**Background**

Our test group studies how planetary rovers drive. It needs a full-size six-wheeled rover chassis, with a body covering and a camera mast, to try out driving, steering and vision in an indoor yard of dry sand and rock. Visitors see it too, so it should look like a finished gold spacecraft.

**Goals**

- Carry 185 kg of ballast and cross a 300 mm step, with all six wheels staying on the ground.
- Drive at 100 m/h and turn on the spot.
- Run from a 24 V supply on board, at 60 W on level ground, for a four-hour session.
- Carry two cameras at least 1.4 m above the ground and 350 mm apart. They pan 140° each way and tilt 50° down and 25° up.
- Stop by a button on the vehicle and by radio, and hold still with drive power off.

**Constraints**

- One vehicle a year.
- Mass without ballast: 130 kg.
- At most 1.8 m long, 1.4 m wide with the wheels straight, and 1.85 m high.
- At least 280 mm under the body.
- Metal wheels without air or rubber tyres, which give at least 3 mm under their heaviest standing load.
- The ballast is the yard's steel plates, 490 by 225 mm, with four holes for M8 on 400 by 140 mm.
- Fine sand must stay out of bearings, gears and electronics. The radio must work with the covering on.
- Test staff will move and add equipment between campaigns.
- The maker is a prototype workshop with machining, sheet metal, welding, plastics, composites and electronics benches. Its suppliers do casting, forging, gear cutting, spinning, printing, grinding and coating.

**Design reasoning**

## What ballast and step ask of a wheel

I size for 149 kg of vehicle, 6 kg over my parts estimate, plus 185 kg of ballast. That is 334 × 9.81 / 6 = 546 N a wheel; with 20% for uneven sharing, 660 N.

The wheel is 326 mm over its grousers, so a 300 mm step is a wall that it must climb. Lifting its own load takes 660 × 0.163 = 108 N m. I set the drive's limit at 150 N m, or 150 / 0.163 = 920 N of thrust at the ground.

## Six wheels on the ground

| Choice | Taken | Alternative | Why it loses |
|---|---|---|---|
| Suspension | Three free bogies: one each side in front, one across the rear | Rockers with a differential | The differential has to cross the body, where the ballast sits |
| Bogie arms | Beam with two shorter upper links | Rigid beam | At 30° the axle moves 118 mm into the step and the steering axis leans 30° |
| | | Links as long as the half beam | The axle draws back 40 mm |
| Steering | Four corners | All six | Two more drives; the turning centre already lies on the middle axle |
| Motor electronics | A board on each leg | All in the body | 17 cores to each steered corner instead of 6 |
| Frame | Bolted slotted profile | Welded tube | Equipment can't be moved without new holes |

The side pivots lie 320 mm ahead of the middle axle and the rear pivot 640 mm behind it. Ballast centred on that axle loads each bogie with one third, and each wheel with one sixth.

The side beams have 300 mm arms and swing 30° each way. The upper links are 224 mm long, 115 mm above the beam. At the stops one axle is 156 mm up and the other 142 mm down. They stray 6 and 12 mm lengthwise, and the legs lean 8 to 9°. The 298 mm between the wheels is enough, because the nose also rises: with one front wheel on the step it pitches about 4.5°, which adds 50 mm.

## The rear beam is twisted, not just bent

The rear beam lies across the direction of travel. Each rear wheel's thrust twists it by 920 × 0.485 = 446 N m, and the pivot takes 892 N m from both. So this beam is a 70 × 60 × 3 mm tube, twice as stiff in torsion as the 70 × 40 × 3 mm side beams.

Its pivot has two 32006 taper roller bearings with pressure centres 43 mm apart: 892 / 0.043 = 21 kN, against a static rating of 44 kN. Two 12 mm cheeks carry the moment from the bracket into the frame.

Side pivots run on sealed 7006 pairs and the knees on 30302 pairs. The links have spherical bearings, so they carry only push and pull.

## A metal wheel that gives

Twelve C-shaped springs of 44 × 1.5 mm strip join a rigid drum to a 0.8 mm tread. I estimate 155 to 200 N/mm, so 660 N sinks the tread 3.3 to 4.3 mm. With the vehicle at its estimated 143 kg the load is 644 N, which still sinks it 3.2 mm. At 5 mm, or about 4 mm at the tread's lap, it lands on the side walls, which limits the springs' stress; their fatigue must still be worked out. The tread's ends are lapped and riveted, because welding would soften the strip. Foam rings close the gaps at the walls, and the inner wall unscrews for cleaning.

## Drives at hub and corner

| Axis | Needs | Has |
|---|---|---|
| Wheel | 108 N m; 1.6 rpm for 100 m/h | 2.15 N m × 100 × 0.7 = 150 N m at 2.4 A; 2 rpm |
| Steering | About 660 × 0.7 × 0.035 = 16 N m to scrub in place | 40 N m rated, 75 N m peak |

Both use a gear motor and a 100:1 strain wave set. The wheel's motor reaches into the hollow axle, and the hub turns round it on two 90 × 106 × 8 bearings. A labyrinth shields the lip seal. Strain wave gears can be driven backwards, so each wheel motor has a power-off brake.

The steering axis passes through the wheel's middle. Turning on the spot needs atan(640 / 555) = 49°; the range is 90° each way.

## Body, ballast and head

The ballast lies on two bearers over three cross members, between stops 500 mm apart, clamped by four M8 rods. A 185 kg stack of the yard's plates is 214 mm high; the rods take 215 mm.

The shell is ABS, which lets the radio through. The cowl reaches 29 mm ahead of the front wheels, but its lower edge is 322 mm up, 22 mm above the step. The springs take about 4 mm of that; how far the wheels sink into sand must be measured.

The head is a 108 mm tube on a slotted mast. A worm gear motor pans it and a planetary one tilts a bench with both cameras. Absolute sensors on both axes avoid homing against stops.

A clear pane, glued inside the tube, shuts each camera window against sand. It is bent round the tilt axis, so the lens looks square through it at every tilt, 2.7 mm away. The picture through it is to be tested.

## Power, stopping and cables

Two 12.8 V, 18 Ah lithium iron phosphate batteries in series feed a logic rail and a motor rail. They weigh about 5 kg, where lead-acid ones would weigh 11.4 kg. Their maker must allow them in series and at 20 A, and they need a 29.2 V charger. Two relays in series cut the motor rail, each with a contact from the button and from the radio receiver. When the rail falls, the wheel brakes close without software.

A trunk loops round each bogie's pivot between screwed clips, then branches to the towers. Another loop crosses each steering joint. About 1.1 m of free cable behind the mast takes the pan's twist, so there is no slip ring.

## Making one vehicle

With one set a year, I choose processes that need little tooling.

| Pieces | Material | Process and what it asks |
|---|---|---|
| Brackets, legs, links, bearing blocks, steering housings | 6061-T6 | Milled; related bores in one set-up where they can be |
| Drums, axles, hubs, motor plates | 6061-T6 | Turned; registers that must be concentric in one chucking |
| Beams, towers | 6063-T6 tube | Sawn and milled; windows and holes open to a side |
| Frame, mast | 6063-T6 profile | Sawn, drilled, ends tapped |
| Pins, studs, steering shafts | 42CrMo4 at 30 HRC | Turned |
| Pan gears | 42CrMo4 | Turned, hobbed |
| Treads, springs | 301 spring strip | Laser-cut, rolled |
| Wheel side walls | 5052-H32 | Spun; all twelve have one form |
| Boxes, tray, shelf | 5052-H32 | Laser-cut, folded where needed |
| Shell | ABS, painted | Cut, with straight hot bends |
| Head yoke | PA12 | Printed; locating holes reamed |
| Camera panes | Polycarbonate, 0.5 mm | Cut, bent cold to 52 mm radius |
| Bogie stops | Acetal | Milled |

Motors, reducers, bearings, seals, sensors, cameras, batteries, computer and radios are bought.

## Assembly and service

The frame comes first, then tray, batteries and panel. Brackets follow, then beams, links and towers. Rear towers take their steering units before they are hung; front and middle legs are bolted on afterwards. In each hub the two splines are meshed in view, and the wave generator goes in last with its motor. Harnesses are laid before the boxes close, and resin must cover the tower sockets' solder joints before their caps go on. Wheels and shell come last, and fourteen screws free a wheel.

## Check against the brief

| Target | Verdict |
|---|---|
| 185 kg ballast | Fits on paper, with 1 mm of height to spare, which gaps between plates can use up: the yard's stack must be measured, and rods and shelf raised if it is higher; strength to be worked out and tested |
| 300 mm step, wheels on the ground | Travel and torque suffice on paper; to be tested. Grip must still be worked out: with both front wheels at the wall, the other four need a friction of about √(2 / 4) = 0.7, there and on the ground |
| 100 m/h | Met: 2 rpm gives 123 m/h |
| Turn on the spot | Met: 49° needed, 90° available |
| 60 W on level ground | Estimated at 24 V × 2.5 A = 60 W, which is 2.3 A at the batteries' 25.6 V; to be tested. That has no margin: computer, radio, receiver and brakes take 15 + 3 + 1 + 6 × 24 × 0.15 = 41 W. Whether 19 W will do for motors, boards and cameras must be worked out; if not, the brakes need a lower holding current |
| Four hours | 461 Wh / 60 W = 7.7 h nominal; to be tested |
| Cameras | Met: 1.60 m up, 400 mm apart, pan 160° each way, tilt 60° down and 30° up |
| Stop and hold | Provided; to be tested, once the brakes' torque is worked out for the yard's steepest slope |
| 130 kg | Missed: about 143 kg estimated, with the 6.4 kg that the lithium iron phosphate batteries save. The other 13 kg, and the weight of the panels and seals still to come, must come out of frame, bogies, legs, hubs and steering housings, with their strength worked out again |
| 1.8 × 1.4 × 1.85 m | Met: about 1.64 × 1.23 × 1.66 m |
| 280 mm under the body | Met: 315 mm, at the brackets |
| Wheels give 3 mm | 3.2 mm or more estimated, but evenly shared load could give only 536 / 200 = 2.7 mm; to be tested, with thinner spring strip if it stays under 3 mm |
| Sand kept out | Missed in part: hubs, pivots and steered legs are sealed, panes shut the camera windows, and foam shuts the middle legs' boxes, whose lids leave 2 mm for it. But the head's 20 mm cable hole is open round an 11.6 mm bundle, the towers are open below, where beams and links enter and at the holes for the hex key, and the boards in the body have only the shell over them. A cable grommet must close the head, and sealed cases the body's boards, whose heat must be tested. In the towers, resin must cover the sockets' solder joints, and the steel sealing rings of knees and rear pivot must be tested in sand |
| Radio through the covering | ABS shell, whose gold paint must be free of metal flakes; to be tested |
| Gold spacecraft look | Shell and head are gold, wheels and legs bare metal; the test group has yet to judge it |
| Movable equipment | Met by the slotted frame, except in the nose bay |

These weak spots stay open:

- With a bogie on its stop, a steered wheel clears the frame by an estimated 14 mm in front and 8 mm at the rear. Play and bending must be set against that.
- Nothing heavy may go under the cowl, since load ahead of the side pivots tips the vehicle forward. Staff add equipment, so riveted plastic panels must shut that bay up to the cowl, with radio and stop receiver still in reach, at the cost of mounting room; the lighter batteries take 6.4 × 0.48 = 3.1 kg m from what holds the tail down, so the balance without ballast must be worked out.
- 150 N m is above the wheel reducer's 67 N m rating, so it is for short climbs only, and the reducer's limit for repeated peaks must cover it.
- A long climb draws about 12 A, far above the level-ground figure, and empties the batteries in 18 / 12 = 1.5 h, so a session's climbs must be budgeted.
- Full thrust with a front wheel steered to 90° would load its knee bearings with 446 / 0.021 = 21 kN, over their 20 kN rating. So the motor board halves a front wheel's torque beyond 15° of steering, which leaves 11 kN at 90°. Within 15° the load stays below 11.5 + 21 × sin 15° = 17 kN. Half the torque doesn't climb the step, so the front wheels must meet it within 15° of straight ahead.

## Still open: nose load, sand and 13 kg

The model that follows doesn't yet have the closed nose bay, the last sand seals (the head's grommet, the resin on the tower sockets and the cases for the body's boards) or the lighter parts. All three hold up its release: the first guards people, the others are limits in the brief.

design.py (build123d, millimetres) builds the pieces and their assembly, and ends with product, the parts list, where each made piece names the folder of its shop programs. Part 1 of 5:

FILE: design.py
"""Six-wheeled Mars rover chassis breadboard: three passive twin-bar bogies, six hub drives, four steered corners, a gold shell and a camera mast.

The front is at -x and the left side at -y. Leg, bogie and wheel sizes are in their own frames, with +y (on a wheel +z) pointing away from the body.
"""
import math
from collections import defaultdict, namedtuple
from contextlib import contextmanager

from build123d import *


# Layout
SIDES, SIDE_NAME = (-1, 1), {-1: "left", 1: "right"}
AXLE_PITCH, TRACK, AXLE_Z = 640, 1110, 163
BEAM_Z, BEAM_Y = 485, 455
LINK_RISE, LINK_ROOT = 115, 76  # links three quarters as long as the half beam keep a climbing axle on an upright line
PIN_INSET = 20  # tower pins lie this far from the tower's middle, toward the pivot
STEER_RANGE, STEER_STOP = 90, 95
PAN_RANGE, TILT_DOWN, TILT_UP = 160, 60, 30

# Threads and holes
PITCH = {3: 0.5, 4: 0.7, 5: 0.8, 6: 1, 8: 1.25, 10: 1.5, 12: 1.5, 15: 1, 20: 1.5}  # ISO 261; fine from M12 on
CLEAR = {3: 3.4, 4: 4.5, 5: 5.5, 6: 6.6, 8: 9}  # ISO 273
SPOT = {3: 6.5, 4: 8, 5: 10, 6: 11, 8: 14}  # counterbores for ISO 4762
DRILL_POINT, LEAD = 140, 0.5  # LEAD: chamfer at the mouth of every seat
SLIP, PRESS = 0.04, 0.02  # clearance that comes off each spigot; interference of each pressed bearing ring

# Wheel
TREAD_D, TREAD_W, TREAD_T = 316, 104, 0.8
GROUSERS, GROUSER_W, GROUSER_H, GROUSER_T = 12, 12, 5, 1.5
RIVET_D, RIVET_HOLE, RIVET_SPAN = 3, 3.2, 32
LAP_ANGLE, LAP_RIVET_ANGLE, LAP_RIVET_SPAN, LAP_STEP, LAP_BEND_R = 9, 6.5, 72, TREAD_T + 0.05, 20  # the tread's ends are lapped and riveted under a grouser, so the strip keeps its temper
SPRINGS, SPRING_W, SPRING_T, SPRING_FLAT, SPRING_GAP = GROUSERS, 44, 1.5, 7, 0.2  # 155 to 200 N/mm at the ground
PAD_W, PAD_T, DRUM_LAND_D = 12, 6, 211  # a pad and two M4 clamp each spring's foot on a flat of the drum's land
DRUM_D, DRUM_SEAT_D, DRUM_BORE, DRUM_BACK, DRUM_FACE, DRUM_EDGE = 208, 210, 204, -42, 55, 5
DRUM_LIP_D, DRUM_LIP_Z, DRUM_COLLAR_D, DRUM_COLLAR_T = 186, 49, 226, 6
COVER_D, COVER_T, COVER_RIM_T = 194, 5, 3
WHEEL_PCD, WHEEL_PLACES, WHEEL_SPIGOT = 72, 16, 44
WALL_T, WALL_Z, WALL_R, WALL_H, WALL_GAP = 1.5, 32, 12, 18, 5  # the tread may sink by WALL_GAP before the walls carry it
WALL_PCD, WALL_SCREWS = 218, 6
FOAM_BORE, FOAM_T, FOAM_SQUEEZE = 254, 8, 0.6

# Gear motors and strain wave sets of size 20 (steering) and 25 (wheels), measured from the motor's face
GEARBOX_D, GEARBOX_L, CAN_D, CAN_L, ENCODER_D, ENCODER_L = 36, 33, 32, 45, 26, 10
WHEEL_CAN_L, BRAKE_L, WHEEL_MOTOR_L, WHEEL_SOCKET = 57, 14, 112, (22, 0, -93)
MOTOR_BOSS, MOTOR_PCD, MOTOR_SHAFT, MOTOR_FLAT, MOTOR_SHAFT_L, MOTOR_SOCKET = 22, 28, 8, 3, 20, 16
WEB_T, WAVE_ROOM, SPLINE_SCREWS, SPLINE_START, CUP_SCREWS, CLAMP_T = 5, 50, 12, 15, 8, 2
Reducer = namedtuple("Reducer", "d z w pcd screw cup end boss boss_t bore cup_pcd cup_screw hub grub grub_z")
STEER_SET = Reducer(d=70, z=13, w=7.5, pcd=62, screw=3, cup=50.4, end=41.8, boss=32, boss_t=4.3, bore=16, cup_pcd=24, cup_screw=5, hub=21, grub=3, grub_z=9)
HUB_SET = Reducer(d=85, z=10.7, w=10, pcd=75, screw=4, cup=63, end=42.5, boss=40, boss_t=5, bore=20, cup_pcd=30, cup_screw=6, hub=25, grub=4, grub_z=8.2)

# Hub drive
HUB_BEARING, HUB_SEAL, HUB_CLIP = (90, 106, 8), (100, 120, 12), (87.6, 2.5)
HUB_BEARING_Z, HUB_SEAL_Z, HUB_MOTOR_Z = (-38, -5), -51, -1.5
HUB_D, HUB_WAIST, HUB_MOUTH, HUB_BACK, HUB_END, HUB_PCD, HUB_SCREWS = 128, 112, 122, -55, 44, 116, 6
CAP_SKIRT, CLAMP_SPIGOT = 13, 3  # the cap's skirt centres the cup before its teeth meet the circular spline's
MAZE_Z, MAZE_GAP = -53, 0.5  # a stepped labyrinth keeps the sand from the seal
AXLE_END, AXLE_BORE, AXLE_THROAT, AXLE_PCD, AXLE_SCREWS, AXLE_SPIGOT_L = 13, 77, 63, 87, 6, 3
CARRIER_SEAT, CARRIER_T, CARRIER_PCD, CARRIER_SCREWS = -4, 4, 70, 6  # the hub motor plate's flange, from the motor's face
MOTOR_COVER_L, MOTOR_COVER_BORE, MOTOR_COVER_PCD, MOTOR_COVER_NOSE, MOTOR_COVER_T, MOTOR_GLAND_Z = 28, 84, 93, (48, 40), 2, 16.5

# Leg, from the wheel's middle plane
LEG_FACE, LEG_T, LEG_W, LEG_EYE, LEG_BORE = -56, 22, 44, 102, 70
LEG_TOP, LEG_TOP_W, LEG_SHOULDER, LEG_NECK = 420, 70, 400, 368
LEG_POCKET, LEG_POCKET_Y = (26, 90, 14), 100
LEG_BOLT_X, LEG_DOWEL_X, LEG_BOLT_Y, LEG_CLIP_Z = 22, 7, -68, 343

# Steering
ARM_TOP, ARM_BOSS_Z, ARM_BORE, KEY = 442, 414, 24, (8, 7, 20)  # DIN 6885
KEY_Z, KEY_DEPTH = 429, 4
HOUSING_W, HOUSING_BACK, HOUSING_FRONT, HOUSING_Z, HOUSING_TOP, MOTOR_PLATE_D = 104, -60, 53, 448, 520, 84
FLANGE_TOP, FLANGE_T, NUT_POCKET, HOUSING_WELL, HOUSING_WELLS = 537, 16, (68, 34, 18), (20, 55), (78, 60)
STEER_BEARING, STEER_SEAL, PAIR_Z, STEER_MOTOR_Z = (30, 55, 13), (40, 62, 7), 456, 537  # 7006
PAIR_GAP = 5.8  # between angular contact bearings set back to back
STEER_SHAFT_END, RING_T, READER_Y, READER_X, READER_LEAD, READER_HOLE = 385, 5, 44, 9, 46.5, 6.5
STOP_PIN, STOP_PIN_REACH = (8, 24), 48
HOUSING_CLIP = (17, 475)  # the screw of the wheel cable's clip
BOX_Z, BOX_TOP, BOX_T, ROOF_T, ROOF_LIP = 490, 630, 2, 3, 54
BOX_LOW_SCREWS = [(x, 496) for x in (-42, -14, 14, 42)] + [(s * 38, 510) for s in SIDES]
BOX_HIGH_SCREWS = [(0, 598), (0, 584)] + [(s * 36, 614) for s in SIDES]
GASKET_T, GASKET_GAP, GASKET_W = 3, 2, 12
ROOF_SCREWS = [(-28, 569), (28, 569)]
ROOF_GLANDS = [(-20, -33), (20, -33), (0, 32)]
MID_W, MID_DEPTH, MID_TOP, MID_PLATE_T = 130, 60, 563, 12
MID_GLANDS, MID_OUTLET, MID_EDGE_SCREW, MID_SIDE_SCREWS = [(-20, -14), (20, -14)], (-18, 475), 52, (440, 540)

# Bogie, from the central pivot
Taper = namedtuple("Taper", "bore d t cone cup race")  # ISO 355; cone and cup: the rings' widths
END_BEARING = Taper(bore=15, d=42, t=14.25, cone=13, cup=11, race=(32, 36))  # 30302, C0 20 kN; 11.5 kN at a wheel's peak torque, up to 17 kN with a front wheel steered to 15 degrees
REAR_BEARING = Taper(bore=30, d=55, t=17, cone=17, cup=13, race=(44, 51))  # 32006, C0 44 kN; 20.5 kN at both rear wheels' peak
CENTRE_BEARING, SHIELD_T, SEAT_SHOULDER = STEER_BEARING, 0.3, 3  # 7006 at the side pivots; a steel sealing ring shuts each taper roller bearing
LINK_BEARING, LINK_BALL, LINK_BALL_W = (15, 26, 9), 22, 12  # ISO 12240-1 GE 15, C0 42 kN; 6.7 kN at peak torque and full swing
Bogie = namedtuple("Bogie", "arm swing w stack seat collar rows")  # w: the beam's width; stack: over a pair of bearings; seat and collar: at the central pivot; rows: of screws under the blocks
SIDE_BOGIE = Bogie(arm=AXLE_PITCH / 2 - PIN_INSET, swing=30, w=40, stack=31.8, seat=CENTRE_BEARING[1:], collar=48, rows=(0,))
REAR_BOGIE = Bogie(arm=BEAM_Y - PIN_INSET, swing=25, w=60, stack=51.8, seat=(REAR_BEARING.d, REAR_BEARING.t + SHIELD_T), collar=56, rows=(-18, 18))  # wider, since its wheels' thrust twists it
BEAM_H, BEAM_WALL, BEAM_END, BEAM_CLIP_X, PIVOT_CLIP_X = 70, 3, 24, 110, -24
BLOCK_H, BLOCK_EDGE, END_BLOCK_L, CENTRE_BLOCK_L = 63, 1, 84, 96  # a block goes in 1 mm loose and is screwed into the tube's corner
END_BLOCK_SCREWS, CENTRE_BLOCK_SCREWS, BLOCK_DOWEL = (35, 51), (-37, 37), (42, 12)
PIVOT_SHOULDER, PIVOT_SPIGOT, PIVOT_PLATE_T, PIVOT_PCD, MAGNET = 36, 24, 9, 19, (6, 2.5)
CENTRE_HOLE, END_HOLE = 38, 24
LINK_Y, LINK_T, LINK_H, LINK_EYE = -22, 18, 20, 36
TOWER_W, TOWER_WALL, TOWER_LOW, TOWER_TOP, TOWER_CAP_T = 80, 6, -38, 178, 3
TOWER_BOLT_X, TOWER_BOLT_Z, ACCESS_HOLE, NUT_HOLE = 27, (-27, 43), 13.5, 26  # the bolts lie beside and above the beam
BEAM_WINDOW_TOP, LINK_WINDOW = 66, (84, 162)
TOWER_SOCKETS, TRUNK_ENTRY_Z, TRUNK_ENTRY_X, TRUNK_HOLE = [(-10, -16), (-10, 16)], 80, -16, 16
BEAM_PIN_FLANGE, LINK_PIN_FLANGE, PIN_FLANGE_T = 38, 36, 3
BEAM_PIN_NECK, LINK_PIN_NECK, BEAM_PIN_L, LINK_PIN_L = 20, 18, 91, 71
BRACKET_Y, BRACKET_T, BRACKET_W, BRACKET_LOW, BRACKET_TOP = -55, 16, 124, -170, 160
SIDE_POCKETS, REAR_POCKETS, BRACKET_POCKET_DEPTH = [(86, 104, 104), (-95, 52, 126)], [(102, 104, 72)], 11
CHEEK_T, CHEEK_W, CHEEK_TOP, CHEEK_GAP, CHEEK_RELIEF = 12, 55, 540, 3, (32, 42, 4.5)  # two cheeks take the rear wheels' thrust from the bracket into the frame
CHEEK_BOLT_X, CHEEK_SCREW_Z, CHEEK_HOLE, CHEEK_HOLE_X = (416, 525), (29, 45), 30, (448, 488)
BRACKET_BOLT_X, SENSOR_BOSS, SENSOR_PCD = 42, 40, 47
STOP_WALL, STOP_BORE, STOP_COLLAR, STOP_Y, STOP_REACH, STOP_FACE = 7, 14, 28, (-33, -8), 75, 40
GUIDE_D, GUIDE_W, GUIDE_T, GUIDE_Z = 68, 12, 6, 144

# Frame of 30 mm profile, slot 8
BAR, MAST_W, CORE_D, SLOT_W, SLOT_LIP, SLOT_INSIDE, SLOT_DEPTH, SINK = 30, 45, 6.8, 8.2, 2.1, 16.5, 9, 10
FRAME_FRONT, FRAME_REAR, FRAME_Y, BASE_Z = -830, 585, 370, 360  # the side rails stand clear of a raised and steered wheel
CROSS_X = (-815, -AXLE_PITCH / 2, 0, 330, 570)
STUB_Y = (-295, 0, 295)
RAIL_Y, RAIL_END, POST_X = 265, 400, (-140, 385)
TOP_Z, TOP_FRONT, TOP_CROSS_X = 770, -435, (-420, -320, 355)
REAR_BRACE_X, FRONT_BRACE_X, BRACE_ANGLE = 115, -385, 45
HOOP_X, HOOP_Y, HOOP_Z, HOOP_FRONT = -695, FRAME_Y - BAR / 2, 913, -760
HOOP_STUB_Z, HOOP_STUB_END, HOOP_TIE_Z, HOOP_CROSS_X = 692, -322, 650, (-715, -407.5)
MAST_X, MAST_TOP, FOOT_W, FOOT_T, FOOT_HOLES = -370, 1445, 130, 8, 100
LIFT_X, LIFT_BLOCK, LIFT_SCREWS = 406, (96, 56, 10), [(-34, -15), (34, 15)]
TRAY_X, TRAY_Y, TRAY_T, TRAY_SCREW_Y = (-335, 395), 248, 2, 235
TRAY_WINDOWS = [(-160, 0, 270, 96), (165, 0, 280, 96), (-250, -160, 90, 130), (-235, 160, 120, 130)]  # they lighten it where it carries nothing
BEARER_Y, PAYLOAD_L = 70, 500  # stops centre the payload over the middle axle, where all wheels share it
TIE_ROD_X, TIE_ROD_L, TIE_ROD_TOP = 200, 275, 650  # four M8 rods go up through bearers and ballast plates, and clamp a stack up to 215 high
SHELF_X, SHELF_Z, SHELF_T, SHELF_SCREW_X = (-110, 335), 655, 1.5, (-80, 305)
PANEL_Z, PANEL_T, PANEL_HOLE = (455, 740), 2, 22.3  # IEC 60947-5-1 cut-outs
PANEL_DEVICES = {"Isolator": [(-215, 560)], "Charge socket": [(-150, 560)], "Fuse holder": [(230, 625)], "Charge fuse holder": [(190, 625)],
                 "Lamp": [(190, 585), (230, 585)], "Reset button": [(160, 705)], "Stop button": [(222, 705)]}
PANEL_SCREWS = [(s * RAIL_Y, z) for s in SIDES for z in (475, 720)]

# Shell
SKIN, SKIN_R = 2, 3
COWL_NOSE, COWL_KNEE_Z, COWL_LOW, COWL_REAR, COWL_SIDE_REAR, COWL_SIDE_LOW = -772, 580, 322, -395, -416, 500
COWL_SLIT, COWL_TABS = 7, (-665, -580, -470)
COWL_SIDE_SCREWS = [(-745, HOOP_Z), (-440, HOOP_Z), (-440, HOOP_STUB_Z), (HOOP_X, 740)]
COWL_SCREW_Y = 300
DECK_Y, DECK_KNEE_Z, DECK_FRONT, DECK_REAR, DECK_LIP = 316, 900, -328, 401, (450, 757)
DECK_SLOT_END, DECK_SCREW_X = -275, (-280, 40, 340)
SIDE_FRONT, SIDE_REAR, SIDE_KNEE_Z, SIDE_TOE, SIDE_NOSE = -425, 402, 515, 492, (-366, 712)
LEDGE_Z, LEDGE_X, SKIRT_Z, SKIRT_NOTCH, SKIRT_SCREW_X = (411, 401), (-245, 572), 334, (348, 480), (-200, 280, 530)

# Head
HEAD_Z, HEAD_D, HEAD_L, HEAD_WALL, HEAD_CAP_T = 1603, 108, 540, 2, 4
SLEEVE_W, SLEEVE_Z, SLEEVE_SCREW, SLEEVE_SEAT_Z = 56, 1446, 20.5, 1533
NECK_HOLE, CAMERA_Y, WINDOW = 44, 200, (92, 36)
PANE_T, PANE_L, PANE_EDGE = 0.5, 52, 18  # PANE_EDGE: from the tube's axis to the plane of the pane's long edges
CABLE_WAY, CABLE_HOLE, MAST_BUNDLE, SLEEVE_DOWEL = 39, 20, 11.6, (10, 24)
PAN_BEARING, PAN_BEARING_Z, TILT_BEARING = (20, 32, 7), (1490, 1530), (8, 16, 5)  # 6804, 688
SPINDLE_FOOT, SPINDLE_SPIGOT, SPINDLE_PLUG, SPINDLE_TOP, SPINDLE_FLAT = 44, 12, 36, 1587, 9
SPINDLE_SCREW_Z, SPINDLE_PIN_Z = MAST_TOP - 18, MAST_TOP - 28
PAN_STOP_Z = 1482  # a stop past the range guards the cables
HEAD_SENSOR, HEAD_SENSOR_PCD, MAGNET_GAP, BENCH_FINGER = (24, 6), 17, 1.5, (154.5, 160.5)
GEAR_M, GEAR_TEETH, GEAR_W, GEAR_BACKLASH, GEAR_HUB_L, PINION_HUB_L = 1, 40, 6, 0.08, 10, 7
YOKE_FLOOR, YOKE_SHELF, YOKE_T, TILT_MOTOR_Y, TILT_GEARBOX_L = -37, -6, 2.5, -150, 46  # from the head's axis
WORM_BOSS, WORM_HOLES = 13, [(x, y) for x in (-15, 15) for y in (-13, 35)]
BENCH_W, BENCH_Z, BENCH_T, BENCH_CHEEKS, CAMERA_W = 20, 38, 8, (-166, 248), 29

# Electrics
BATTERY, BATTERY_AT, STRAP_W, STRAP_T, STRAP_HOLE = (181, 77, 167), [(68, 180), (249, 180)], 50, 2, 56
TERMINAL_X, TERMINAL_Y, POLE_D, POLE_H = 72, 22, 14, 2  # the poles lie outboard, away from the payload
TRUNK_CLIP, KNEE_CLIP, BRANCH_CLIP, CABLE_CLIP = 18, 13, 8, 5  # bores of the P-clips
CLIP_W, CLIP_T, CLIP_REACH = 10, 1.2, 8  # nylon, for cables; the reach is from bore to screw
Lined = namedtuple("Lined", "w t liner hole screw run arc")  # screw: from the bore's axis; run and arc: of the rubber
LINED_CLIPS = {KNEE_CLIP: Lined(12, 0.8, 1.5, 5.3, 14, 6.21, 290), TRUNK_CLIP: Lined(15, 1, 1.8, 6.4, 17, 7.85, 296)}  # DIN 3016, rubber-lined steel, for conduits
BAND_GAP, BAND_BEND, LINER_RIM, LINER_LIP = 0.2, 1.5, 1.2, 0.8
BOARD_T, STANDOFF = 1.6, 6
MOTOR_BOARD, MOTOR_BOARD_BORE, MOTOR_BOARD_HOLES = (96, 84), 39, (68, 24)
MOTOR_BOARD_PLUGS = {"J1": (-20, -33), "J2": (20, -34), "J3": (0, 33), "J4": (32, 33), "J5": (-20, 35), "J7": (-38, 35)}
POWER_BOARD_PLUGS = {"J1": (86, -22), "J2": (48, -54), "J3": (18, -54), "J4": (-56, -54), "J5": (-34, -54),
                     "J11": (-88, -12), "J12": (-88, 8), "J13": (-88, 28), "J14": (-88, 48), "J15": (88, 28), "J16": (88, 48), "J17": (-88, -34)}
POWER_BOARD, POWER_BOARD_AT, POWER_BOARD_HOLES = (200, 125), (20, -182), (78, 114)
HEAD_BOARD_AT, INERTIAL_AT, RECEIVER_AT = (110, 110), (-110, 180), (TOP_CROSS_X[0], -205)
COMPUTER, COMPUTER_AT, RADIO, RADIO_AT = (140, 190, 55), (190, -110), (90, 70, 28), (TOP_CROSS_X[0], -110)
INERTIAL, RECEIVER, UNIT_EAR = (58, 58, 24), (80, 50, 26), 7

BASE_TOP, RAIL_TOP = BASE_Z + BAR, BASE_Z + 3 * BAR
FRAME_TOP, TRAY_TOP = TOP_Z + BAR / 2, BASE_Z + BAR + TRAY_T
SIDE_Y, BRACE_TOP = RAIL_Y + 1.5 * BAR, FRAME_TOP - 1.5
COVER_Z = DRUM_FACE - COVER_T
STEER_BEARING_Z = (PAIR_Z, PAIR_Z + STEER_BEARING[2] + PAIR_GAP)
PAN_OFFSET = GEAR_M * GEAR_TEETH
BEAM_UNDER = BLOCK_H / 2 + BEAM_WALL
TOWER_BOLTS, TOWER_DOWELS = [(s * TOWER_BOLT_X, z) for z in TOWER_BOLT_Z for s in SIDES], [(0, z) for z in TOWER_BOLT_Z]
X, Y, Z = Vector(1, 0, 0), Vector(0, 1, 0), Vector(0, 0, 1)
RISING = (Align.CENTER, Align.CENTER, Align.MIN)
HANGING = (Align.CENTER, Align.CENTER, Align.MAX)


def at(x=0, y=0, z=0, up=Z, along=None):
    """A place whose z axis points along up."""
    up = Vector(up)
    return Location(Plane((x, y, z), along or (Y if abs(up.X) > 0.9 else X), up))


def ring(d, count, z=0, start=0, up=Z):
    """Places on a bolt circle."""
    return [Rot(0, 0, start + 360 * k / count) * at(d / 2, 0, z, up) for k in range(count)]


def outline(*corners, plane=Plane.XY):
    """A sketch through corners (u, v) or (u, v, radius)."""
    with BuildSketch(plane) as sketch:
        points = [c[:2] for c in corners]
        clockwise = sum((b[0] - a[0]) * (b[1] + a[1]) for a, b in zip(points, points[1:] + points[:1])) > 0
        Polygon(*points[::-1 if clockwise else 1], align=None)
        for u, v, size in (c for c in corners if len(c) > 2):
            corner = sketch.vertices().sort_by_distance((u, v, 0))[0]
            fillet(corner, size) if size > 0 else chamfer(corner, -size)
    return sketch.sketch


def turned(*corners):
    """The half section of a turned piece through corners (diameter, z) or (diameter, z, chamfer); a negative chamfer is a radius."""
    return outline(*[(d / 2, z, *(-s for s in size)) for d, z, *size in corners], plane=Plane.XZ)


def folded(path, t, r, plane):
    """The section of a sheet of thickness t whose middle follows path, with inside radius r at each corner."""
    points = [Vector(*p) for p in path]
    ways = [(b - a).normalized() for a, b in zip(points, points[1:])]
    sides = []
    for side in (1, -1):
        corners = []
        for p, a, b in zip(points, ways[:1] + ways, ways + ways[-1:]):
            q, turn = p + Z.cross(a + b) * (side * t / 2 / (1 + a.dot(b))), a.cross(b).Z
            corners.append((q.X, q.Y, r if turn * side > 0 else r + t) if abs(turn) > 1e-9 else (q.X, q.Y))
        sides += corners[::side]
    return outline(*sides, plane=plane)


def block(x, y, z, mode=Mode.ADD):
    """A box between pairs of coordinates."""
    with Locations((sum(x) / 2, sum(y) / 2, sum(z) / 2)):
        Box(abs(x[1] - x[0]), abs(y[1] - y[0]), abs(z[1] - z[0]), mode=mode)


def bored(places, d, depth):
    """Flat-bottomed or through holes that go in against each place's z axis."""
    with Locations(*places):
        Cylinder(d / 2, depth, align=HANGING, mode=Mode.SUBTRACT)


def coned(places, d, bottom_d, depth, z=0):
    with Locations(*[p * Pos(0, 0, -z) for p in places]):
        Cone(bottom_d / 2, d / 2, depth, align=HANGING, mode=Mode.SUBTRACT)


def seat(places, d, depth):
    """A bore with a lead-in."""
    bored(places, d, depth)
    coned(places, d + 2 * LEAD, d, LEAD)


def drilled(places, d, depth):
    bored(places, d, depth)
    coned(places, d, 0, d / 2 / math.tan(math.radians(DRILL_POINT / 2)), depth)


def tapped(places, m, depth):
    """Blind threads, drilled two pitches deeper."""
    drilled(places, m - PITCH[m], depth + 2 * PITCH[m])
    bored(places, m, depth)


def counterbored(places, m, depth, sink):
    bored(places, CLEAR[m], depth)
    bored(places, SPOT[m], sink)


def countersunk(places, m, depth):
    bored(places, CLEAR[m], depth)
    coned(places, 2.24 * m, CLEAR[m], (2.24 * m - CLEAR[m]) / 2)  # ISO 10642


# ---------------------------------------------------------------- wheel

def round_tread(count, r, z=0):
    """Places round the wheel, z outward and x along the axle; the tread's lap lies under the first."""
    return [Rot(0, 0, 360 * k / count + 90) * at(r, 0, z, X, Z) for k in range(count)]


def rivet_spots(r, span=RIVET_SPAN):
    return [spot * Pos(s * span / 2, 0, 0) for spot in round_tread(GROUSERS, r) for s in SIDES]


def lap_spots(r):
    """The lap's second row of rivets."""
    return [Rot(0, 0, LAP_RIVET_ANGLE) * spot for span in (RIVET_SPAN, LAP_RIVET_SPAN) for spot in rivet_spots(r, span)[:2]]


def wheel_screws(z):
    """Two opposite places of the bolt circle are left out."""
    return [spot for k, spot in enumerate(ring(WHEEL_PCD, WHEEL_PLACES, z)) if k % (WHEEL_PLACES // 2)]


TREAD_R = (TREAD_D - TREAD_T) / 2
TREAD_START = -math.degrees(GROUSER_W / TREAD_D)  # the outer end lies at the grouser's edge


def tread_bends():
    """The strip's middle from its outer end, as (straight before, radius, angle): once round, then down under its own start."""
    land, r, inner = 1, LAP_BEND_R, TREAD_R - LAP_STEP
    dip = math.atan2(land, TREAD_R - r) + math.acos((inner - r) / math.hypot(TREAD_R - r, land))
    chord = (TREAD_R - r) * math.sin(dip) - land * math.cos(dip)
    return [(0, TREAD_R, 360 - math.degrees(dip)), (land, r, math.degrees(dip)), (chord, inner, LAP_ANGLE - TREAD_START)]


def make_tread():
    outward = Y.rotate(Axis.Z, TREAD_START)
    with BuildPart() as tread:
        with BuildSketch():
            with BuildLine():
                ends = []
                for s in SIDES:
                    tip, heading = outward * (TREAD_R + s * TREAD_T / 2), Z.cross(outward)
                    ends.append(tip)
                    for straight, r, angle in tread_bends():
                        if straight:
                            tip = Line(tip, tip + heading * straight) @ 1
                        arc = JernArc(tip, heading, r + s * TREAD_T / 2, angle)
                        tip, heading = arc @ 1, arc % 1
                    ends.append(tip)
                Line(*ends[::2])
                Line(*ends[1::2])
            make_face()
        extrude(amount=TREAD_W / 2, both=True)
        bored(rivet_spots(TREAD_R + 1) + lap_spots(TREAD_R + 1), RIVET_HOLE, 4)
    return tread.part


def make_grouser():
    with BuildPart() as grouser:
        Box(TREAD_W, GROUSER_W, GROUSER_H, align=RISING)
        with Locations((0, 0, GROUSER_T)):
            Box(TREAD_W, GROUSER_W - 2 * GROUSER_T, GROUSER_H, align=RISING, mode=Mode.SUBTRACT)
        with GridLocations(RIVET_SPAN, 0, 2, 1):
            Hole(RIVET_HOLE / 2)
    return grouser.part


SPRING_H = (TREAD_D - DRUM_SEAT_D) / 2 - TREAD_T - SPRING_GAP


def spring_holes(z):
    return [at(s * RIVET_SPAN / 2, 0, z) for s in SIDES]


def wheel_spring(h):
    with BuildPart() as spring:
        with BuildSketch(Plane.YZ):
            with Locations((SPRING_FLAT - h, h / 2)):
                SlotCenterToCenter(2 * h, h)
                SlotCenterToCenter(2 * h, h - 2 * SPRING_T, mode=Mode.SUBTRACT)
        extrude(amount=SPRING_W / 2, both=True)
        split(bisect_by=Plane.XZ.offset(SPRING_FLAT), keep=Keep.BOTTOM)
        bored(spring_holes(h), RIVET_HOLE, SPRING_T)
        bored(spring_holes(SPRING_T), CLEAR[4], SPRING_T)
    return spring.part


def make_wheel_spring():
    return wheel_spring(SPRING_H)


def make_lap_spring():
    return wheel_spring(SPRING_H - LAP_STEP)


def make_spring_pad():
    with BuildPart() as pad:
        Box(SPRING_W, PAD_W, PAD_T, align=RISING)
        bored(spring_holes(PAD_T), 4, PAD_T)
    return pad.part


def make_drum():
    shoulder = WALL_Z - WALL_T
    with BuildPart() as drum:
        revolve(turned((DRUM_BORE, DRUM_BACK, LEAD), (DRUM_D, DRUM_BACK, 1), (DRUM_D, -shoulder), (DRUM_COLLAR_D, -shoulder, LEAD), (DRUM_COLLAR_D, DRUM_COLLAR_T - shoulder, LEAD), (DRUM_LAND_D, DRUM_COLLAR_T - shoulder),
                       (DRUM_LAND_D, shoulder), (DRUM_D, shoulder), (DRUM_D, DRUM_FACE, -DRUM_EDGE), (COVER_D, DRUM_FACE, LEAD), (COVER_D, DRUM_FACE - COVER_RIM_T), (DRUM_LIP_D, DRUM_FACE - COVER_RIM_T),
                       (DRUM_LIP_D, DRUM_LIP_Z), (DRUM_BORE, DRUM_LIP_Z, -3)), Axis.Z)
        with Locations(*round_tread(SPRINGS, DRUM_SEAT_D / 2, DRUM_COLLAR_T / 2)):
            Box(2 * shoulder - DRUM_COLLAR_T, 4 * SPRING_FLAT, 1, align=RISING, mode=Mode.SUBTRACT)
        bored(rivet_spots(DRUM_SEAT_D / 2), CLEAR[4], 8)
        bored(ring(WALL_PCD, WALL_SCREWS, -shoulder, up=-Z), 3, DRUM_COLLAR_T)
    return drum.part


def side_wall(screws=0):
    rim = TREAD_D - 2 * TREAD_T - 2 * WALL_GAP
    with BuildPart() as wall:
        revolve(turned((DRUM_D + 0.4, -WALL_T), (rim, -WALL_T, -WALL_R - WALL_T), (rim, WALL_H), (rim - 2 * WALL_T, WALL_H), (rim - 2 * WALL_T, 0, -WALL_R), (DRUM_D + 0.4, 0)), Axis.Z)
        if screws:
            bored(ring(WALL_PCD, screws), CLEAR[3], WALL_T)
    return wall.part


def make_side_wall():
    return side_wall()


def make_inner_wall():
    """It unscrews, for cleaning and to reach springs and rivets."""
    return side_wall(WALL_SCREWS)


def make_wheel_seal():
    """Closed-cell foam: it shuts the gap between wall and tread, and gives with the tread."""
    with BuildPart() as seal:
        Cylinder(TREAD_D / 2 - TREAD_T + FOAM_SQUEEZE, FOAM_T, align=RISING)
        Hole(FOAM_BORE / 2)
    return seal.part


def make_wheel_cover():
    rim = COVER_T - COVER_RIM_T
    with BuildPart() as cover:
        revolve(turned((0, 2.5), (WHEEL_SPIGOT, 2.5), (WHEEL_SPIGOT, 0, LEAD), (HUB_D, 0), (HUB_D + 2 * rim, rim), (COVER_D - 0.2, rim, LEAD), (COVER_D - 0.2, COVER_T, LEAD), (0, COVER_T)), Axis.Z)
        countersunk(wheel_screws(COVER_T), 5, COVER_T)
    return cover.part


# ---------------------------------------------------------------- hub drive

def make_axle():
    d, land, maze, first = HUB_BEARING[0] + PRESS, HUB_SEAL[0], HUB_SEAL_Z - MAZE_GAP, HUB_BEARING_Z[0]
    groove, floor, back = HUB_BEARING_Z[1] + HUB_BEARING[2], HUB_MOTOR_Z + HUB_SET.z, HUB_MOTOR_Z + CARRIER_SEAT
    outer, inner, (root, clip) = HUB_MOUTH - 2 * MAZE_GAP, HUB_SEAL[1] - 2 * MAZE_GAP, HUB_CLIP
    with BuildPart() as axle:
        revolve(turned((AXLE_BORE, LEG_FACE, LEAD), (outer, LEG_FACE, LEAD), (outer, MAZE_Z - MAZE_GAP), (inner, MAZE_Z - MAZE_GAP), (inner, maze), (land, maze), (land, first - 1, 1.5), (d + 5, first - 1), (d + 5, first), (d, first),
                       (d, groove), (root, groove), (root, groove + clip + 0.15), (d, groove + clip + 0.15), (d, AXLE_END, 1),
                       (HUB_SET.d, AXLE_END, LEAD), (HUB_SET.d, floor), (AXLE_THROAT, floor), (AXLE_THROAT, back, LEAD), (AXLE_BORE, back)), Axis.Z)
        tapped(ring(HUB_SET.pcd, SPLINE_SCREWS, floor, SPLINE_START), HUB_SET.screw, 9.5)
        tapped(ring(CARRIER_PCD, CARRIER_SCREWS, back, 30, -Z), 3, 7)
        tapped(ring(AXLE_PCD, AXLE_SCREWS, LEG_FACE, up=-Z), 5, 12)
    return axle.part


def make_hub_motor_plate():
    """z = 0 is the motor's face. It brings the wave generator in last, from inboard."""
    flange, back, room = AXLE_BORE - 0.5, CARRIER_SEAT - CARRIER_T, GEARBOX_D + 14
    with BuildPart() as plate:
        revolve(turned((MOTOR_BOSS, 0, LEAD), (room, 0), (room, back, LEAD), (flange, back, LEAD), (flange, CARRIER_SEAT), (AXLE_THROAT - 0.02, CARRIER_SEAT), (AXLE_THROAT - 0.02, WEB_T, LEAD), (MOTOR_BOSS, WEB_T)), Axis.Z)
        countersunk(ring(MOTOR_PCD, 4, WEB_T, 45), 3, WEB_T)
        bored(ring(CARRIER_PCD, CARRIER_SCREWS, CARRIER_SEAT), CLEAR[3], CARRIER_T)
    return plate.part


def make_hub():
    d, low, high = HUB_BEARING[1] - PRESS, HUB_BEARING_Z[0] + HUB_BEARING[2], HUB_BEARING_Z[1]
    behind_seal, neck, flange = HUB_SEAL_Z + HUB_SEAL[2], HUB_D - 2, HUB_END - 12
    with BuildPart() as hub:
        revolve(turned((HUB_MOUTH, HUB_BACK), (neck, HUB_BACK, LEAD), (neck, behind_seal + 3), (HUB_WAIST, behind_seal + 3), (HUB_WAIST, flange), (HUB_D, flange, LEAD), (HUB_D, HUB_END, LEAD),
                       (d, HUB_END, 1), (d, high), (d - 4, high), (d - 4, low), (d, low), (d, behind_seal, 1), (HUB_SEAL[1], behind_seal), (HUB_SEAL[1], MAZE_Z, LEAD), (HUB_MOUTH, MAZE_Z)), Axis.Z)
        tapped(ring(HUB_PCD, HUB_SCREWS, HUB_END), 4, 8)
    return hub.part


def make_hub_cap():
    boss, pilot, skirt = HUB_MOTOR_Z + HUB_SET.end, HUB_BEARING[1] - PRESS - SLIP, HUB_END - CAP_SKIRT
    floor, inside = boss + CLAMP_SPIGOT + 0.5, HUB_BEARING[1] - 5
    with BuildPart() as cap:
        revolve(turned((0, floor), (HUB_SET.bore, floor), (HUB_SET.bore, boss, LEAD), (inside, boss), (inside, skirt), (pilot, skirt, LEAD), (pilot, HUB_END), (HUB_D, HUB_END, LEAD), (HUB_D, COVER_Z, LEAD),
                       (WHEEL_SPIGOT - SLIP, COVER_Z), (WHEEL_SPIGOT - SLIP, COVER_Z + 2, LEAD), (0, COVER_Z + 2)), Axis.Z)
        countersunk(ring(HUB_PCD, HUB_SCREWS, COVER_Z), 4, COVER_Z - HUB_END)
        bored(wheel_screws(COVER_Z), 5, COVER_Z - boss)
        bored(ring(HUB_SET.cup_pcd, CUP_SCREWS, boss, up=-Z), HUB_SET.cup_screw, COVER_Z)
    return cap.part


def make_hub_clamp_ring():
    """Its spigot passes through the cup's boss and centres it on the hub cap."""
    spigot, tip = HUB_SET.bore - 0.02, -HUB_SET.boss_t - CLAMP_SPIGOT
    with BuildPart() as clamp:
        revolve(turned((16, tip), (spigot, tip, LEAD), (spigot, 0), (HUB_SET.boss, 0, LEAD), (HUB_SET.boss, CLAMP_T, 0.3), (16, CLAMP_T)), Axis.Z)
        bored(ring(HUB_SET.cup_pcd, CUP_SCREWS, CLAMP_T), CLEAR[HUB_SET.cup_screw], CLAMP_T)
    return clamp.part


def make_clamp_ring():
    with BuildPart() as clamp:
        Cylinder(STEER_SET.boss / 2, CLAMP_T, align=RISING)
        Hole(STEER_SET.bore / 2)
        with PolarLocations(STEER_SET.cup_pcd / 2, CUP_SCREWS):
            Hole(CLEAR[5] / 2)
    return clamp.part


def make_motor_cover():
    (nose, tip), t = MOTOR_COVER_NOSE, MOTOR_COVER_T
    with BuildPart() as cover:
        revolve(turned((0, tip - t), (nose - 2 * t, tip - t), (nose - 2 * t, MOTOR_COVER_L - t), (MOTOR_COVER_BORE, MOTOR_COVER_L - t), (MOTOR_COVER_BORE, 0, LEAD), (LEG_EYE, 0, LEAD), (LEG_EYE, MOTOR_COVER_L, 1),
                       (nose, MOTOR_COVER_L), (nose, tip, 1), (0, tip)), Axis.Z)
        bored(ring(MOTOR_COVER_PCD, 3, MOTOR_COVER_L, 30), CLEAR[4], MOTOR_COVER_L)
        entry = [at(0, LEG_EYE / 2, MOTOR_GLAND_Z, Y)]
        bored(entry, 18, 1)
        bored(entry, 12, 12)  # M12 x 1.5 for the gland
    return cover.part


def make_leg():
    """In the wheel's frame: y is up, the outer face lies on z = 0."""
    top, shoulder, neck = LEG_TOP - AXLE_Z, LEG_SHOULDER - AXLE_Z, LEG_NECK - AXLE_Z
    flank = [(LEG_W / 2, 0), (LEG_W / 2, neck, 12), (LEG_TOP_W / 2, shoulder, 12), (LEG_TOP_W / 2, top)]
    with BuildPart() as leg:
        with BuildSketch() as plan:
            add(outline(*flank, *[(-x, *rest) for x, *rest in flank[::-1]]))
            Circle(LEG_EYE / 2)
            fillet(plan.vertices().filter_by(lambda v: 1 < v.Y < LEG_EYE / 2), 12)
        extrude(amount=-LEG_T)
        with BuildSketch():
            with Locations((0, LEG_POCKET_Y)):
                RectangleRounded(*LEG_POCKET[:2], 7)
        extrude(amount=-LEG_POCKET[2], mode=Mode.SUBTRACT)
        revolve(turned((0, 0), (AXLE_BORE - SLIP, 0), (AXLE_BORE - SLIP, AXLE_SPIGOT_L, LEAD), (0, AXLE_SPIGOT_L)), Axis.Z)
        bored([at(z=AXLE_SPIGOT_L)], LEG_BORE, LEG_T + AXLE_SPIGOT_L)
        counterbored(ring(AXLE_PCD, AXLE_SCREWS, -LEG_T, up=-Z), 5, LEG_T, 7)
        tapped(ring(MOTOR_COVER_PCD, 3, -LEG_T, 30, -Z), 4, 11)
        tapped([at(s * LEG_W / 2, LEG_CLIP_Z - AXLE_Z, -LEG_T / 2, X * s) for s in SIDES], 4, 8)  # for the cable's clip, on either hand
        tapped([at(s * LEG_BOLT_X, top, LEG_BOLT_Y - LEG_FACE, Y) for s in SIDES], 8, 19)
        drilled([at(s * LEG_DOWEL_X, top, LEG_BOLT_Y - LEG_FACE, Y) for s in SIDES], 6, 10)
    return leg.part


# ---------------------------------------------------------------- steering and leg boxes

def leg_joint(top):
    """Two M8 and two dowels hold the leg under a plate."""
    counterbored([at(s * LEG_BOLT_X, LEG_BOLT_Y, top) for s in SIDES], 8, top, 9)
    bored([at(s * LEG_DOWEL_X, LEG_BOLT_Y, top) for s in SIDES], 6, top)


def make_steering_arm():
    top, back = ARM_TOP - LEG_TOP, LEG_FACE - LEG_T
    with BuildPart() as arm:
        extrude(outline((-LEG_TOP_W / 2, 0), (-LEG_TOP_W / 2, back, 2), (LEG_TOP_W / 2, back, 2), (LEG_TOP_W / 2, 0)), top)
        with Locations((0, 0, top)):
            Cylinder(LEG_TOP_W / 2, ARM_TOP - ARM_BOSS_Z, align=HANGING)
        seat([at(z=top)], ARM_BORE, ARM_TOP - ARM_BOSS_Z)
        block((0, ARM_BORE / 2 + 3.3), (-KEY[0] / 2, KEY[0] / 2), (ARM_BOSS_Z - LEG_TOP, top), Mode.SUBTRACT)  # DIN 6885 keyway
        leg_joint(top)
    return arm.part


def stop_pins():
    """Where the arm's flanks lie at the end of their travel."""
    point = Vector((LEG_TOP_W + STOP_PIN[0]) / 2, -STOP_PIN_REACH).rotate(Axis.Z, STEER_STOP)
    return [(s * round(point.X, 1), round(point.Y, 1)) for s in SIDES]


def nut_pocket():
    """Room for the beam pin's nut, on either hand."""
    with BuildSketch(Plane.XZ.offset(-HOUSING_BACK)) as pocket:
        with Locations((0, BEAM_Z - HOUSING_Z)):
            RectangleRounded(*NUT_POCKET[:2], 10)
    return pocket.sketch


def housing_clip(s):
    """On either hand, the wheel cable slants across the housing's front."""
    return at(s * HOUSING_CLIP[0], HOUSING_FRONT, HOUSING_CLIP[1] - HOUSING_Z, Y, (-s, 0, 1))


def make_steering_housing():
    top, floor, w = HOUSING_TOP - HOUSING_Z, STEER_MOTOR_Z - STEER_SET.z - STEER_SET.w - HOUSING_Z, HOUSING_W / 2
    low, high = STEER_BEARING_Z[0] + STEER_BEARING[2] - HOUSING_Z, STEER_BEARING_Z[1] - HOUSING_Z
    with BuildPart() as housing:
        extrude(outline((-w, HOUSING_BACK), (w, HOUSING_BACK), (w, HOUSING_FRONT, BOX_T), (-w, HOUSING_FRONT, BOX_T)), top)
        block((-w, w), (HOUSING_BACK, HOUSING_BACK + FLANGE_T), (top, FLANGE_TOP - HOUSING_Z))
        extrude(nut_pocket(), -NUT_POCKET[2], mode=Mode.SUBTRACT)
        drilled([at(x, y, top) for x, y in board_holes(HOUSING_WELLS)], *HOUSING_WELL)
        seat([at(z=top)], STEER_SET.d, top - floor)
        seat([at(z=floor)], STEER_BEARING[1] - PRESS, floor - high)
        seat([at(up=-Z)], STEER_SEAL[1], STEER_SEAL[2])
        seat([at(z=STEER_SEAL[2], up=-Z)], STEER_BEARING[1] - PRESS, low - STEER_SEAL[2])
        bored([at(z=floor)], STEER_BEARING[1] - 6, floor)
        tapped(ring(STEER_SET.pcd, SPLINE_SCREWS, floor, SPLINE_START), 3, 9)
        tapped([at(x, HOUSING_BACK, BEAM_Z + z - HOUSING_Z, -Y) for x, z in TOWER_BOLTS], 8, FLANGE_T)
        drilled([at(x, HOUSING_BACK, BEAM_Z + z - HOUSING_Z, -Y) for x, z in TOWER_DOWELS], 6, 10)
        tapped([at(x, HOUSING_FRONT, z - HOUSING_Z, Y) for x, z in BOX_LOW_SCREWS], 3, 7)
        tapped([housing_clip(s) for s in SIDES], 4, 8)
        drilled([at(x, y, 0, -Z) for x, y in stop_pins()], STOP_PIN[0], STOP_PIN[1] / 2 + 2)
        tapped([at(s * READER_X, READER_Y, 0, -Z) for s in SIDES], 3, 7)
        bored([at(0, READER_LEAD, top)], READER_HOLE, top)
    return housing.part


def keyway():
    with BuildSketch(Plane.YZ.offset(ARM_BORE / 2 - KEY_DEPTH)) as slot:  # DIN 6885
        with Locations((0, KEY_Z - ARM_TOP)):
            SlotOverall(KEY[2], KEY[0], rotation=90)
    return slot.sketch


def make_steering_shaft():
    """z = 0 is the arm's top."""
    d, head, top = STEER_BEARING[0] + PRESS / 2, STEER_BEARING_Z[1] + STEER_BEARING[2] - ARM_TOP, STEER_MOTOR_Z - STEER_SET.end - ARM_TOP
    neck, end = ARM_BOSS_Z + 2 - ARM_TOP, STEER_SHAFT_END - ARM_TOP
    with BuildPart() as shaft:
        revolve(turned((0, end), (20, end, 1.2), (20, neck - 3), (17.7, neck - 3), (17.7, neck), (ARM_BORE - 0.02, neck, LEAD), (ARM_BORE - 0.02, 1), (d, 1, 1), (d, head), (d + 7, head), (d + 7, top, LEAD),
                       (STEER_SET.bore - SLIP, top), (STEER_SET.bore - SLIP, top + 3, LEAD), (0, top + 3)), Axis.Z)
        tapped(ring(STEER_SET.cup_pcd, CUP_SCREWS, top), 5, 7.2)
        extrude(keyway(), KEY_DEPTH, mode=Mode.SUBTRACT)
    return shaft.part


def bush(bore, d, length, edge=0.3):
    with BuildPart() as piece:
        revolve(turned((bore, 0, edge), (d, 0, edge), (d, length, edge), (bore, length, edge)), Axis.Z)
    return piece.part


def make_seal_sleeve():
    return bush(STEER_BEARING[0] + SLIP, STEER_SEAL[0], STEER_BEARING_Z[0] - ARM_TOP, 1)


def make_pivot_spacer():
    """It takes the clamping force past a pair of bearings; its last hundredths are faced to suit, which sets their preload."""
    return bush(STEER_BEARING[0] + 0.1, PIVOT_SHOULDER, PAIR_GAP)


KEYHOLES = [at(*(side * MOTOR_PLATE_D / 2 + Z * STEER_SET.grub_z), side) for side in (X, Y)]  # for the wave generator's set screws; plugged


def make_motor_plate():
    """z = 0 is the motor's face."""
    with BuildPart() as plate:
        revolve(turned((MOTOR_BOSS + 0.1, 0, LEAD), (MOTOR_PLATE_D, 0, LEAD), (MOTOR_PLATE_D, STEER_SET.z + 3, LEAD), (STEER_SET.d, STEER_SET.z + 3, LEAD), (STEER_SET.d, STEER_SET.z), (WAVE_ROOM, STEER_SET.z), (WAVE_ROOM, WEB_T), (MOTOR_BOSS + 0.1, WEB_T)), Axis.Z)
        bored(ring(MOTOR_PCD, 4, WEB_T, 45), CLEAR[3], WEB_T)
        bored(KEYHOLES, 5, 20)
        bored(ring(STEER_SET.pcd, SPLINE_SCREWS, 0, SPLINE_START, -Z), CLEAR[3], STEER_SET.z)
        bored(ring(STEER_SET.pcd, SPLINE_SCREWS, 0, SPLINE_START, -Z), 6, 3)
        tapped([at(x, y, 0, -Z) for x, y in board_holes(MOTOR_BOARD_HOLES)], 3, 7)
    return plate.part


def board_holes(spacing, rows=2):
    return [(p.position.X, p.position.Y) for p in GridLocations(*spacing, rows, 2).local_locations]


BOX_PATH = [(s * (HOUSING_W + BOX_T) / 2, y) for s, y in ((-1, HOUSING_BACK + 0.5), (-1, HOUSING_FRONT + BOX_T / 2), (1, HOUSING_FRONT + BOX_T / 2), (1, HOUSING_BACK + 0.5))]
ROOF_PATH = [(HOUSING_BACK + ROOF_T / 2, FLANGE_TOP - BOX_TOP), (HOUSING_BACK + ROOF_T / 2, -ROOF_T / 2), (HOUSING_FRONT - ROOF_T / 2, -ROOF_T / 2), (HOUSING_FRONT - ROOF_T / 2, -ROOF_LIP)]
MID_FRONT = HOUSING_BACK + MID_DEPTH
MID_PATH = [(s * (MID_W - BOX_T) / 2, y) for s, y in ((-1, HOUSING_BACK), (-1, MID_FRONT - BOX_T / 2), (1, MID_FRONT - BOX_T / 2), (1, HOUSING_BACK))]
MID_EDGE_Y, MID_FACE = HOUSING_BACK + MID_PLATE_T / 2, HOUSING_BACK + MID_PLATE_T
MID_LID = (MID_W / 2 - BOX_T - GASKET_GAP, MID_FRONT - BOX_T - GASKET_GAP)  # half width and front edge


def make_corner_cover():
    """z = 0 is the box's top."""
    with BuildPart() as cover:
        extrude(folded(BOX_PATH, BOX_T, BOX_T, Plane.XY), BOX_Z - BOX_TOP)
        bored([at(x, HOUSING_FRONT + BOX_T, z - BOX_TOP, Y) for x, z in BOX_LOW_SCREWS + BOX_HIGH_SCREWS], CLEAR[3], BOX_T)
    return cover.part


def make_corner_roof():
    with BuildPart() as roof:
        extrude(folded(ROOF_PATH, ROOF_T, ROOF_T + 1, Plane.YZ), HOUSING_W / 2 - GASKET_GAP, both=True)
        bored([at(x, y) for x, y in ROOF_GLANDS], 12.3, ROOF_T)
        bored([at(x, HOUSING_FRONT, z - BOX_TOP, Y) for x, z in BOX_HIGH_SCREWS], 3, ROOF_T)
        bored([at(x, HOUSING_BACK, z - BOX_TOP, -Y) for x, z in ROOF_SCREWS], CLEAR[4], ROOF_T)
    return roof.part


def make_box_gasket():
    """Self-adhesive foam between the corner cover and the roof's edge. x runs outward, y = 0 is the box's top."""
    back, low = HOUSING_BACK + 0.5, FLANGE_TOP - BOX_TOP
    with BuildPart() as gasket:
        extrude(outline((back, low), (back + GASKET_W, low), (back + GASKET_W, -GASKET_W, 4), (HOUSING_FRONT, -GASKET_W), (HOUSING_FRONT, 0), (back, 0)), GASKET_T / 2, both=True)
    return gasket.part


def make_middle_plate():
    """z = 0 is the leg's top."""
    w, top, foot = MID_W / 2 - BOX_T, MID_TOP - ROOF_T - LEG_TOP, ARM_TOP - LEG_TOP
    with BuildPart() as plate:
        block((-w, w), (HOUSING_BACK, MID_FACE), (0, top))
        block((-LEG_TOP_W / 2, LEG_TOP_W / 2), (LEG_FACE - LEG_T, HOUSING_BACK), (0, foot))
        leg_joint(foot)
        bored([at(x, MID_FACE, BEAM_Z + z - LEG_TOP, Y) for x, z in TOWER_BOLTS], 8, MID_PLATE_T)
        bored([at(x, MID_FACE, BEAM_Z + z - LEG_TOP, Y) for x, z in TOWER_DOWELS], 6, MID_PLATE_T)
        bored([at(s * PIN_INSET, HOUSING_BACK, BEAM_Z - LEG_TOP, -Y) for s in SIDES], NUT_HOLE, MID_PLATE_T)
        tapped([at(x, MID_FACE, BEAM_Z + z - LEG_TOP, Y) for x, z in board_holes(MOTOR_BOARD_HOLES)], 3, 7)
        for s in SIDES:
            tapped([at(s * MID_EDGE_SCREW, MID_EDGE_Y, top), at(s * MID_EDGE_SCREW, MID_EDGE_Y, 0, -Z), *[at(s * w, MID_EDGE_Y, z - LEG_TOP, X * s) for z in MID_SIDE_SCREWS]], 3, 7)
    return plate.part

def middle_lid(glands, notch):
    w, front = MID_LID
    with BuildPart() as lid:
        extrude(outline((-w, HOUSING_BACK + 0.3), (w, HOUSING_BACK + 0.3), (w, front, 2), (-w, front, 2)), ROOF_T)
        if notch:
            block((-LEG_TOP_W / 2 - 0.5, LEG_TOP_W / 2 + 0.5), (HOUSING_BACK, LEG_FACE + 0.5), (0, ROOF_T), Mode.SUBTRACT)
        for x, y in glands:
            bored([at(x, y, ROOF_T)], 12.3, ROOF_T)
        bored([at(s * MID_EDGE_SCREW, MID_EDGE_Y, ROOF_T) for s in SIDES], CLEAR[3], ROOF_T)
    return lid.part


def make_middle_roof():
    return middle_lid(MID_GLANDS, False)


def make_middle_floor():
    return middle_lid([], True)


def make_lid_gasket():
    """Self-adhesive foam round a middle lid's edge; the cover squeezes it."""
    (w, front), back, t = MID_LID, HOUSING_BACK + 0.3, GASKET_T
    with BuildPart() as gasket:
        extrude(outline((-w - t, back), (-w - t, front + t, 2 + t), (w + t, front + t, 2 + t), (w + t, back), (w, back), (w, front, 2), (-w, front, 2), (-w, back)), ROOF_T)
    return gasket.part


def make_middle_cover():
    """z = 0 is the box's top."""
    with BuildPart() as cover:
        extrude(folded(MID_PATH, BOX_T, BOX_T, Plane.XY), LEG_TOP - ROOF_T - MID_TOP)
        bored([at(s * MID_W / 2, MID_EDGE_Y, z - MID_TOP, X * s) for s in SIDES for z in MID_SIDE_SCREWS], CLEAR[3], BOX_T)
        bored([at(MID_W / 2, MID_OUTLET[0], MID_OUTLET[1] - MID_TOP, X)], 12.3, BOX_T)
    return cover.part


# ---------------------------------------------------------------- bogies

TOWER_OUT, TOWER_IN, COLLAR_END = TOWER_W / 2, TOWER_W / 2 - TOWER_WALL, TOWER_W / 2 + 0.5
CAP_SCREWS = [(x, y) for x in (-28, 28) for y in (TOWER_WALL / 2 - TOWER_OUT, TOWER_OUT - TOWER_WALL / 2)]


def flange_screws(flange):
    return [flange / 2 - 4.5, 4.5 - flange / 2]


def trunk_entry(hand, rear):
    return at(hand * TRUNK_ENTRY_X, TOWER_OUT, TRUNK_ENTRY_Z, Y) if rear else at(-hand * TOWER_OUT, 0, TRUNK_ENTRY_Z, X * -hand)


def tower_bolts(hand, rear):
    """On a side tower, those that a key reaches with the beam in place; a rear tower takes its leg before it is hung."""
    return [(x, z) for x, z in TOWER_BOLTS if rear or z > 0 or x * hand < 0]


def tower_windows(hand, rear=False):
    with BuildSketch(Plane.YZ.offset(hand * TOWER_IN)) as windows:
        for y, w, (low, high) in ((0, 2 * TOWER_IN if rear else SIDE_BOGIE.w + 4, (TOWER_LOW - 8, BEAM_WINDOW_TOP)), (LINK_Y, LINK_T + 4, LINK_WINDOW)):
            with Locations((y, (low + high) / 2)):
                RectangleRounded(w, high - low, 6)
    return windows.sketch


def tower(hand, rear=False):
    """z = 0 is the beam's pin; the bogie's pivot lies toward hand x. The wheel hangs on the +y face, on a rear tower on the face away from the pivot."""
    pin, face = hand * PIN_INSET, Rot(0, 0, 90 * hand * rear)
    with BuildPart() as piece:
        with BuildSketch(Plane.XY.offset(TOWER_LOW)):
            Rectangle(TOWER_W, TOWER_W)
            Rectangle(2 * TOWER_IN, 2 * TOWER_IN, mode=Mode.SUBTRACT)
        extrude(amount=TOWER_TOP - TOWER_LOW)
        extrude(tower_windows(hand, rear), hand * TOWER_WALL, mode=Mode.SUBTRACT)
        for z, neck, flange in ((0, BEAM_PIN_NECK, BEAM_PIN_FLANGE), (LINK_RISE, LINK_PIN_NECK, LINK_PIN_FLANGE)):
            seat([at(pin, -TOWER_OUT, z, -Y)], neck, TOWER_W)
            bored([at(pin, -TOWER_OUT, z + dz, -Y) for dz in flange_screws(flange)], 4, TOWER_WALL)
        bored([face * at(x, TOWER_OUT, z, Y) for x, z in tower_bolts(hand, rear)], CLEAR[8], TOWER_WALL)
        bored([face * at(x, TOWER_OUT, z, Y) for x, z in TOWER_DOWELS], 6, TOWER_WALL)
        if not rear:  # the screws go in through these
            bored([at(x, -TOWER_OUT, z, -Y) for x, z in tower_bolts(hand, rear)], ACCESS_HOLE, TOWER_WALL)
        bored([face * at(x, TOWER_OUT, z - BEAM_Z, Y) for x, z in ROOF_SCREWS], 4, TOWER_WALL)
        bored([trunk_entry(hand, rear)], TRUNK_HOLE, TOWER_WALL)  # M16 x 1.5 for the gland
        tapped([at(x, y, TOWER_TOP) for x, y in CAP_SCREWS], 3, 7)
    return piece.part


def make_side_tower_a():
    return tower(1)


def make_side_tower_b():
    return tower(-1)


def make_rear_tower_a():
    return tower(1, rear=True)


def make_rear_tower_b():
    return tower(-1, rear=True)


def make_tower_cap():
    with BuildPart() as cap:
        with BuildSketch():
            RectangleRounded(TOWER_W, TOWER_W, 1)
        extrude(amount=TOWER_CAP_T)
        bored([at(x, y, TOWER_CAP_T) for x, y in CAP_SCREWS], 3.2, TOWER_CAP_T)
        bored([at(x, y, TOWER_CAP_T) for x, y in TOWER_SOCKETS], 16.3, TOWER_CAP_T)  # M12 panel sockets, M16 x 1.5
    return cap.part


def block_screws(bogie):
    """Through the inboard and the bottom wall."""
    xs = [*CENTRE_BLOCK_SCREWS, *(s * (bogie.arm - x) for s in SIDES for x in END_BLOCK_SCREWS)]
    return [at(x, -bogie.w / 2, 0, -Y) for x in xs] + [at(x, y, -BEAM_UNDER, -Z) for x in xs for y in bogie.rows]


def block_dowels(arm, y):
    along, up = BLOCK_DOWEL
    return [at(x, y, up, -Y) for x in (along - arm, along, arm - along)]


def beam_clips(bogie):
    """The screws of the trunk's clips: under the pivot, on the outer face, and toward each knee."""
    face = bogie.w / 2
    return at(PIVOT_CLIP_X, face - 11, -BEAM_UNDER, -Z, -Y), at(-BEAM_CLIP_X, face, -10, Y, Z), [at(hand * (BEAM_CLIP_X - bogie.arm), face - 30, -BEAM_UNDER, -Z, -Y) for hand in SIDES]
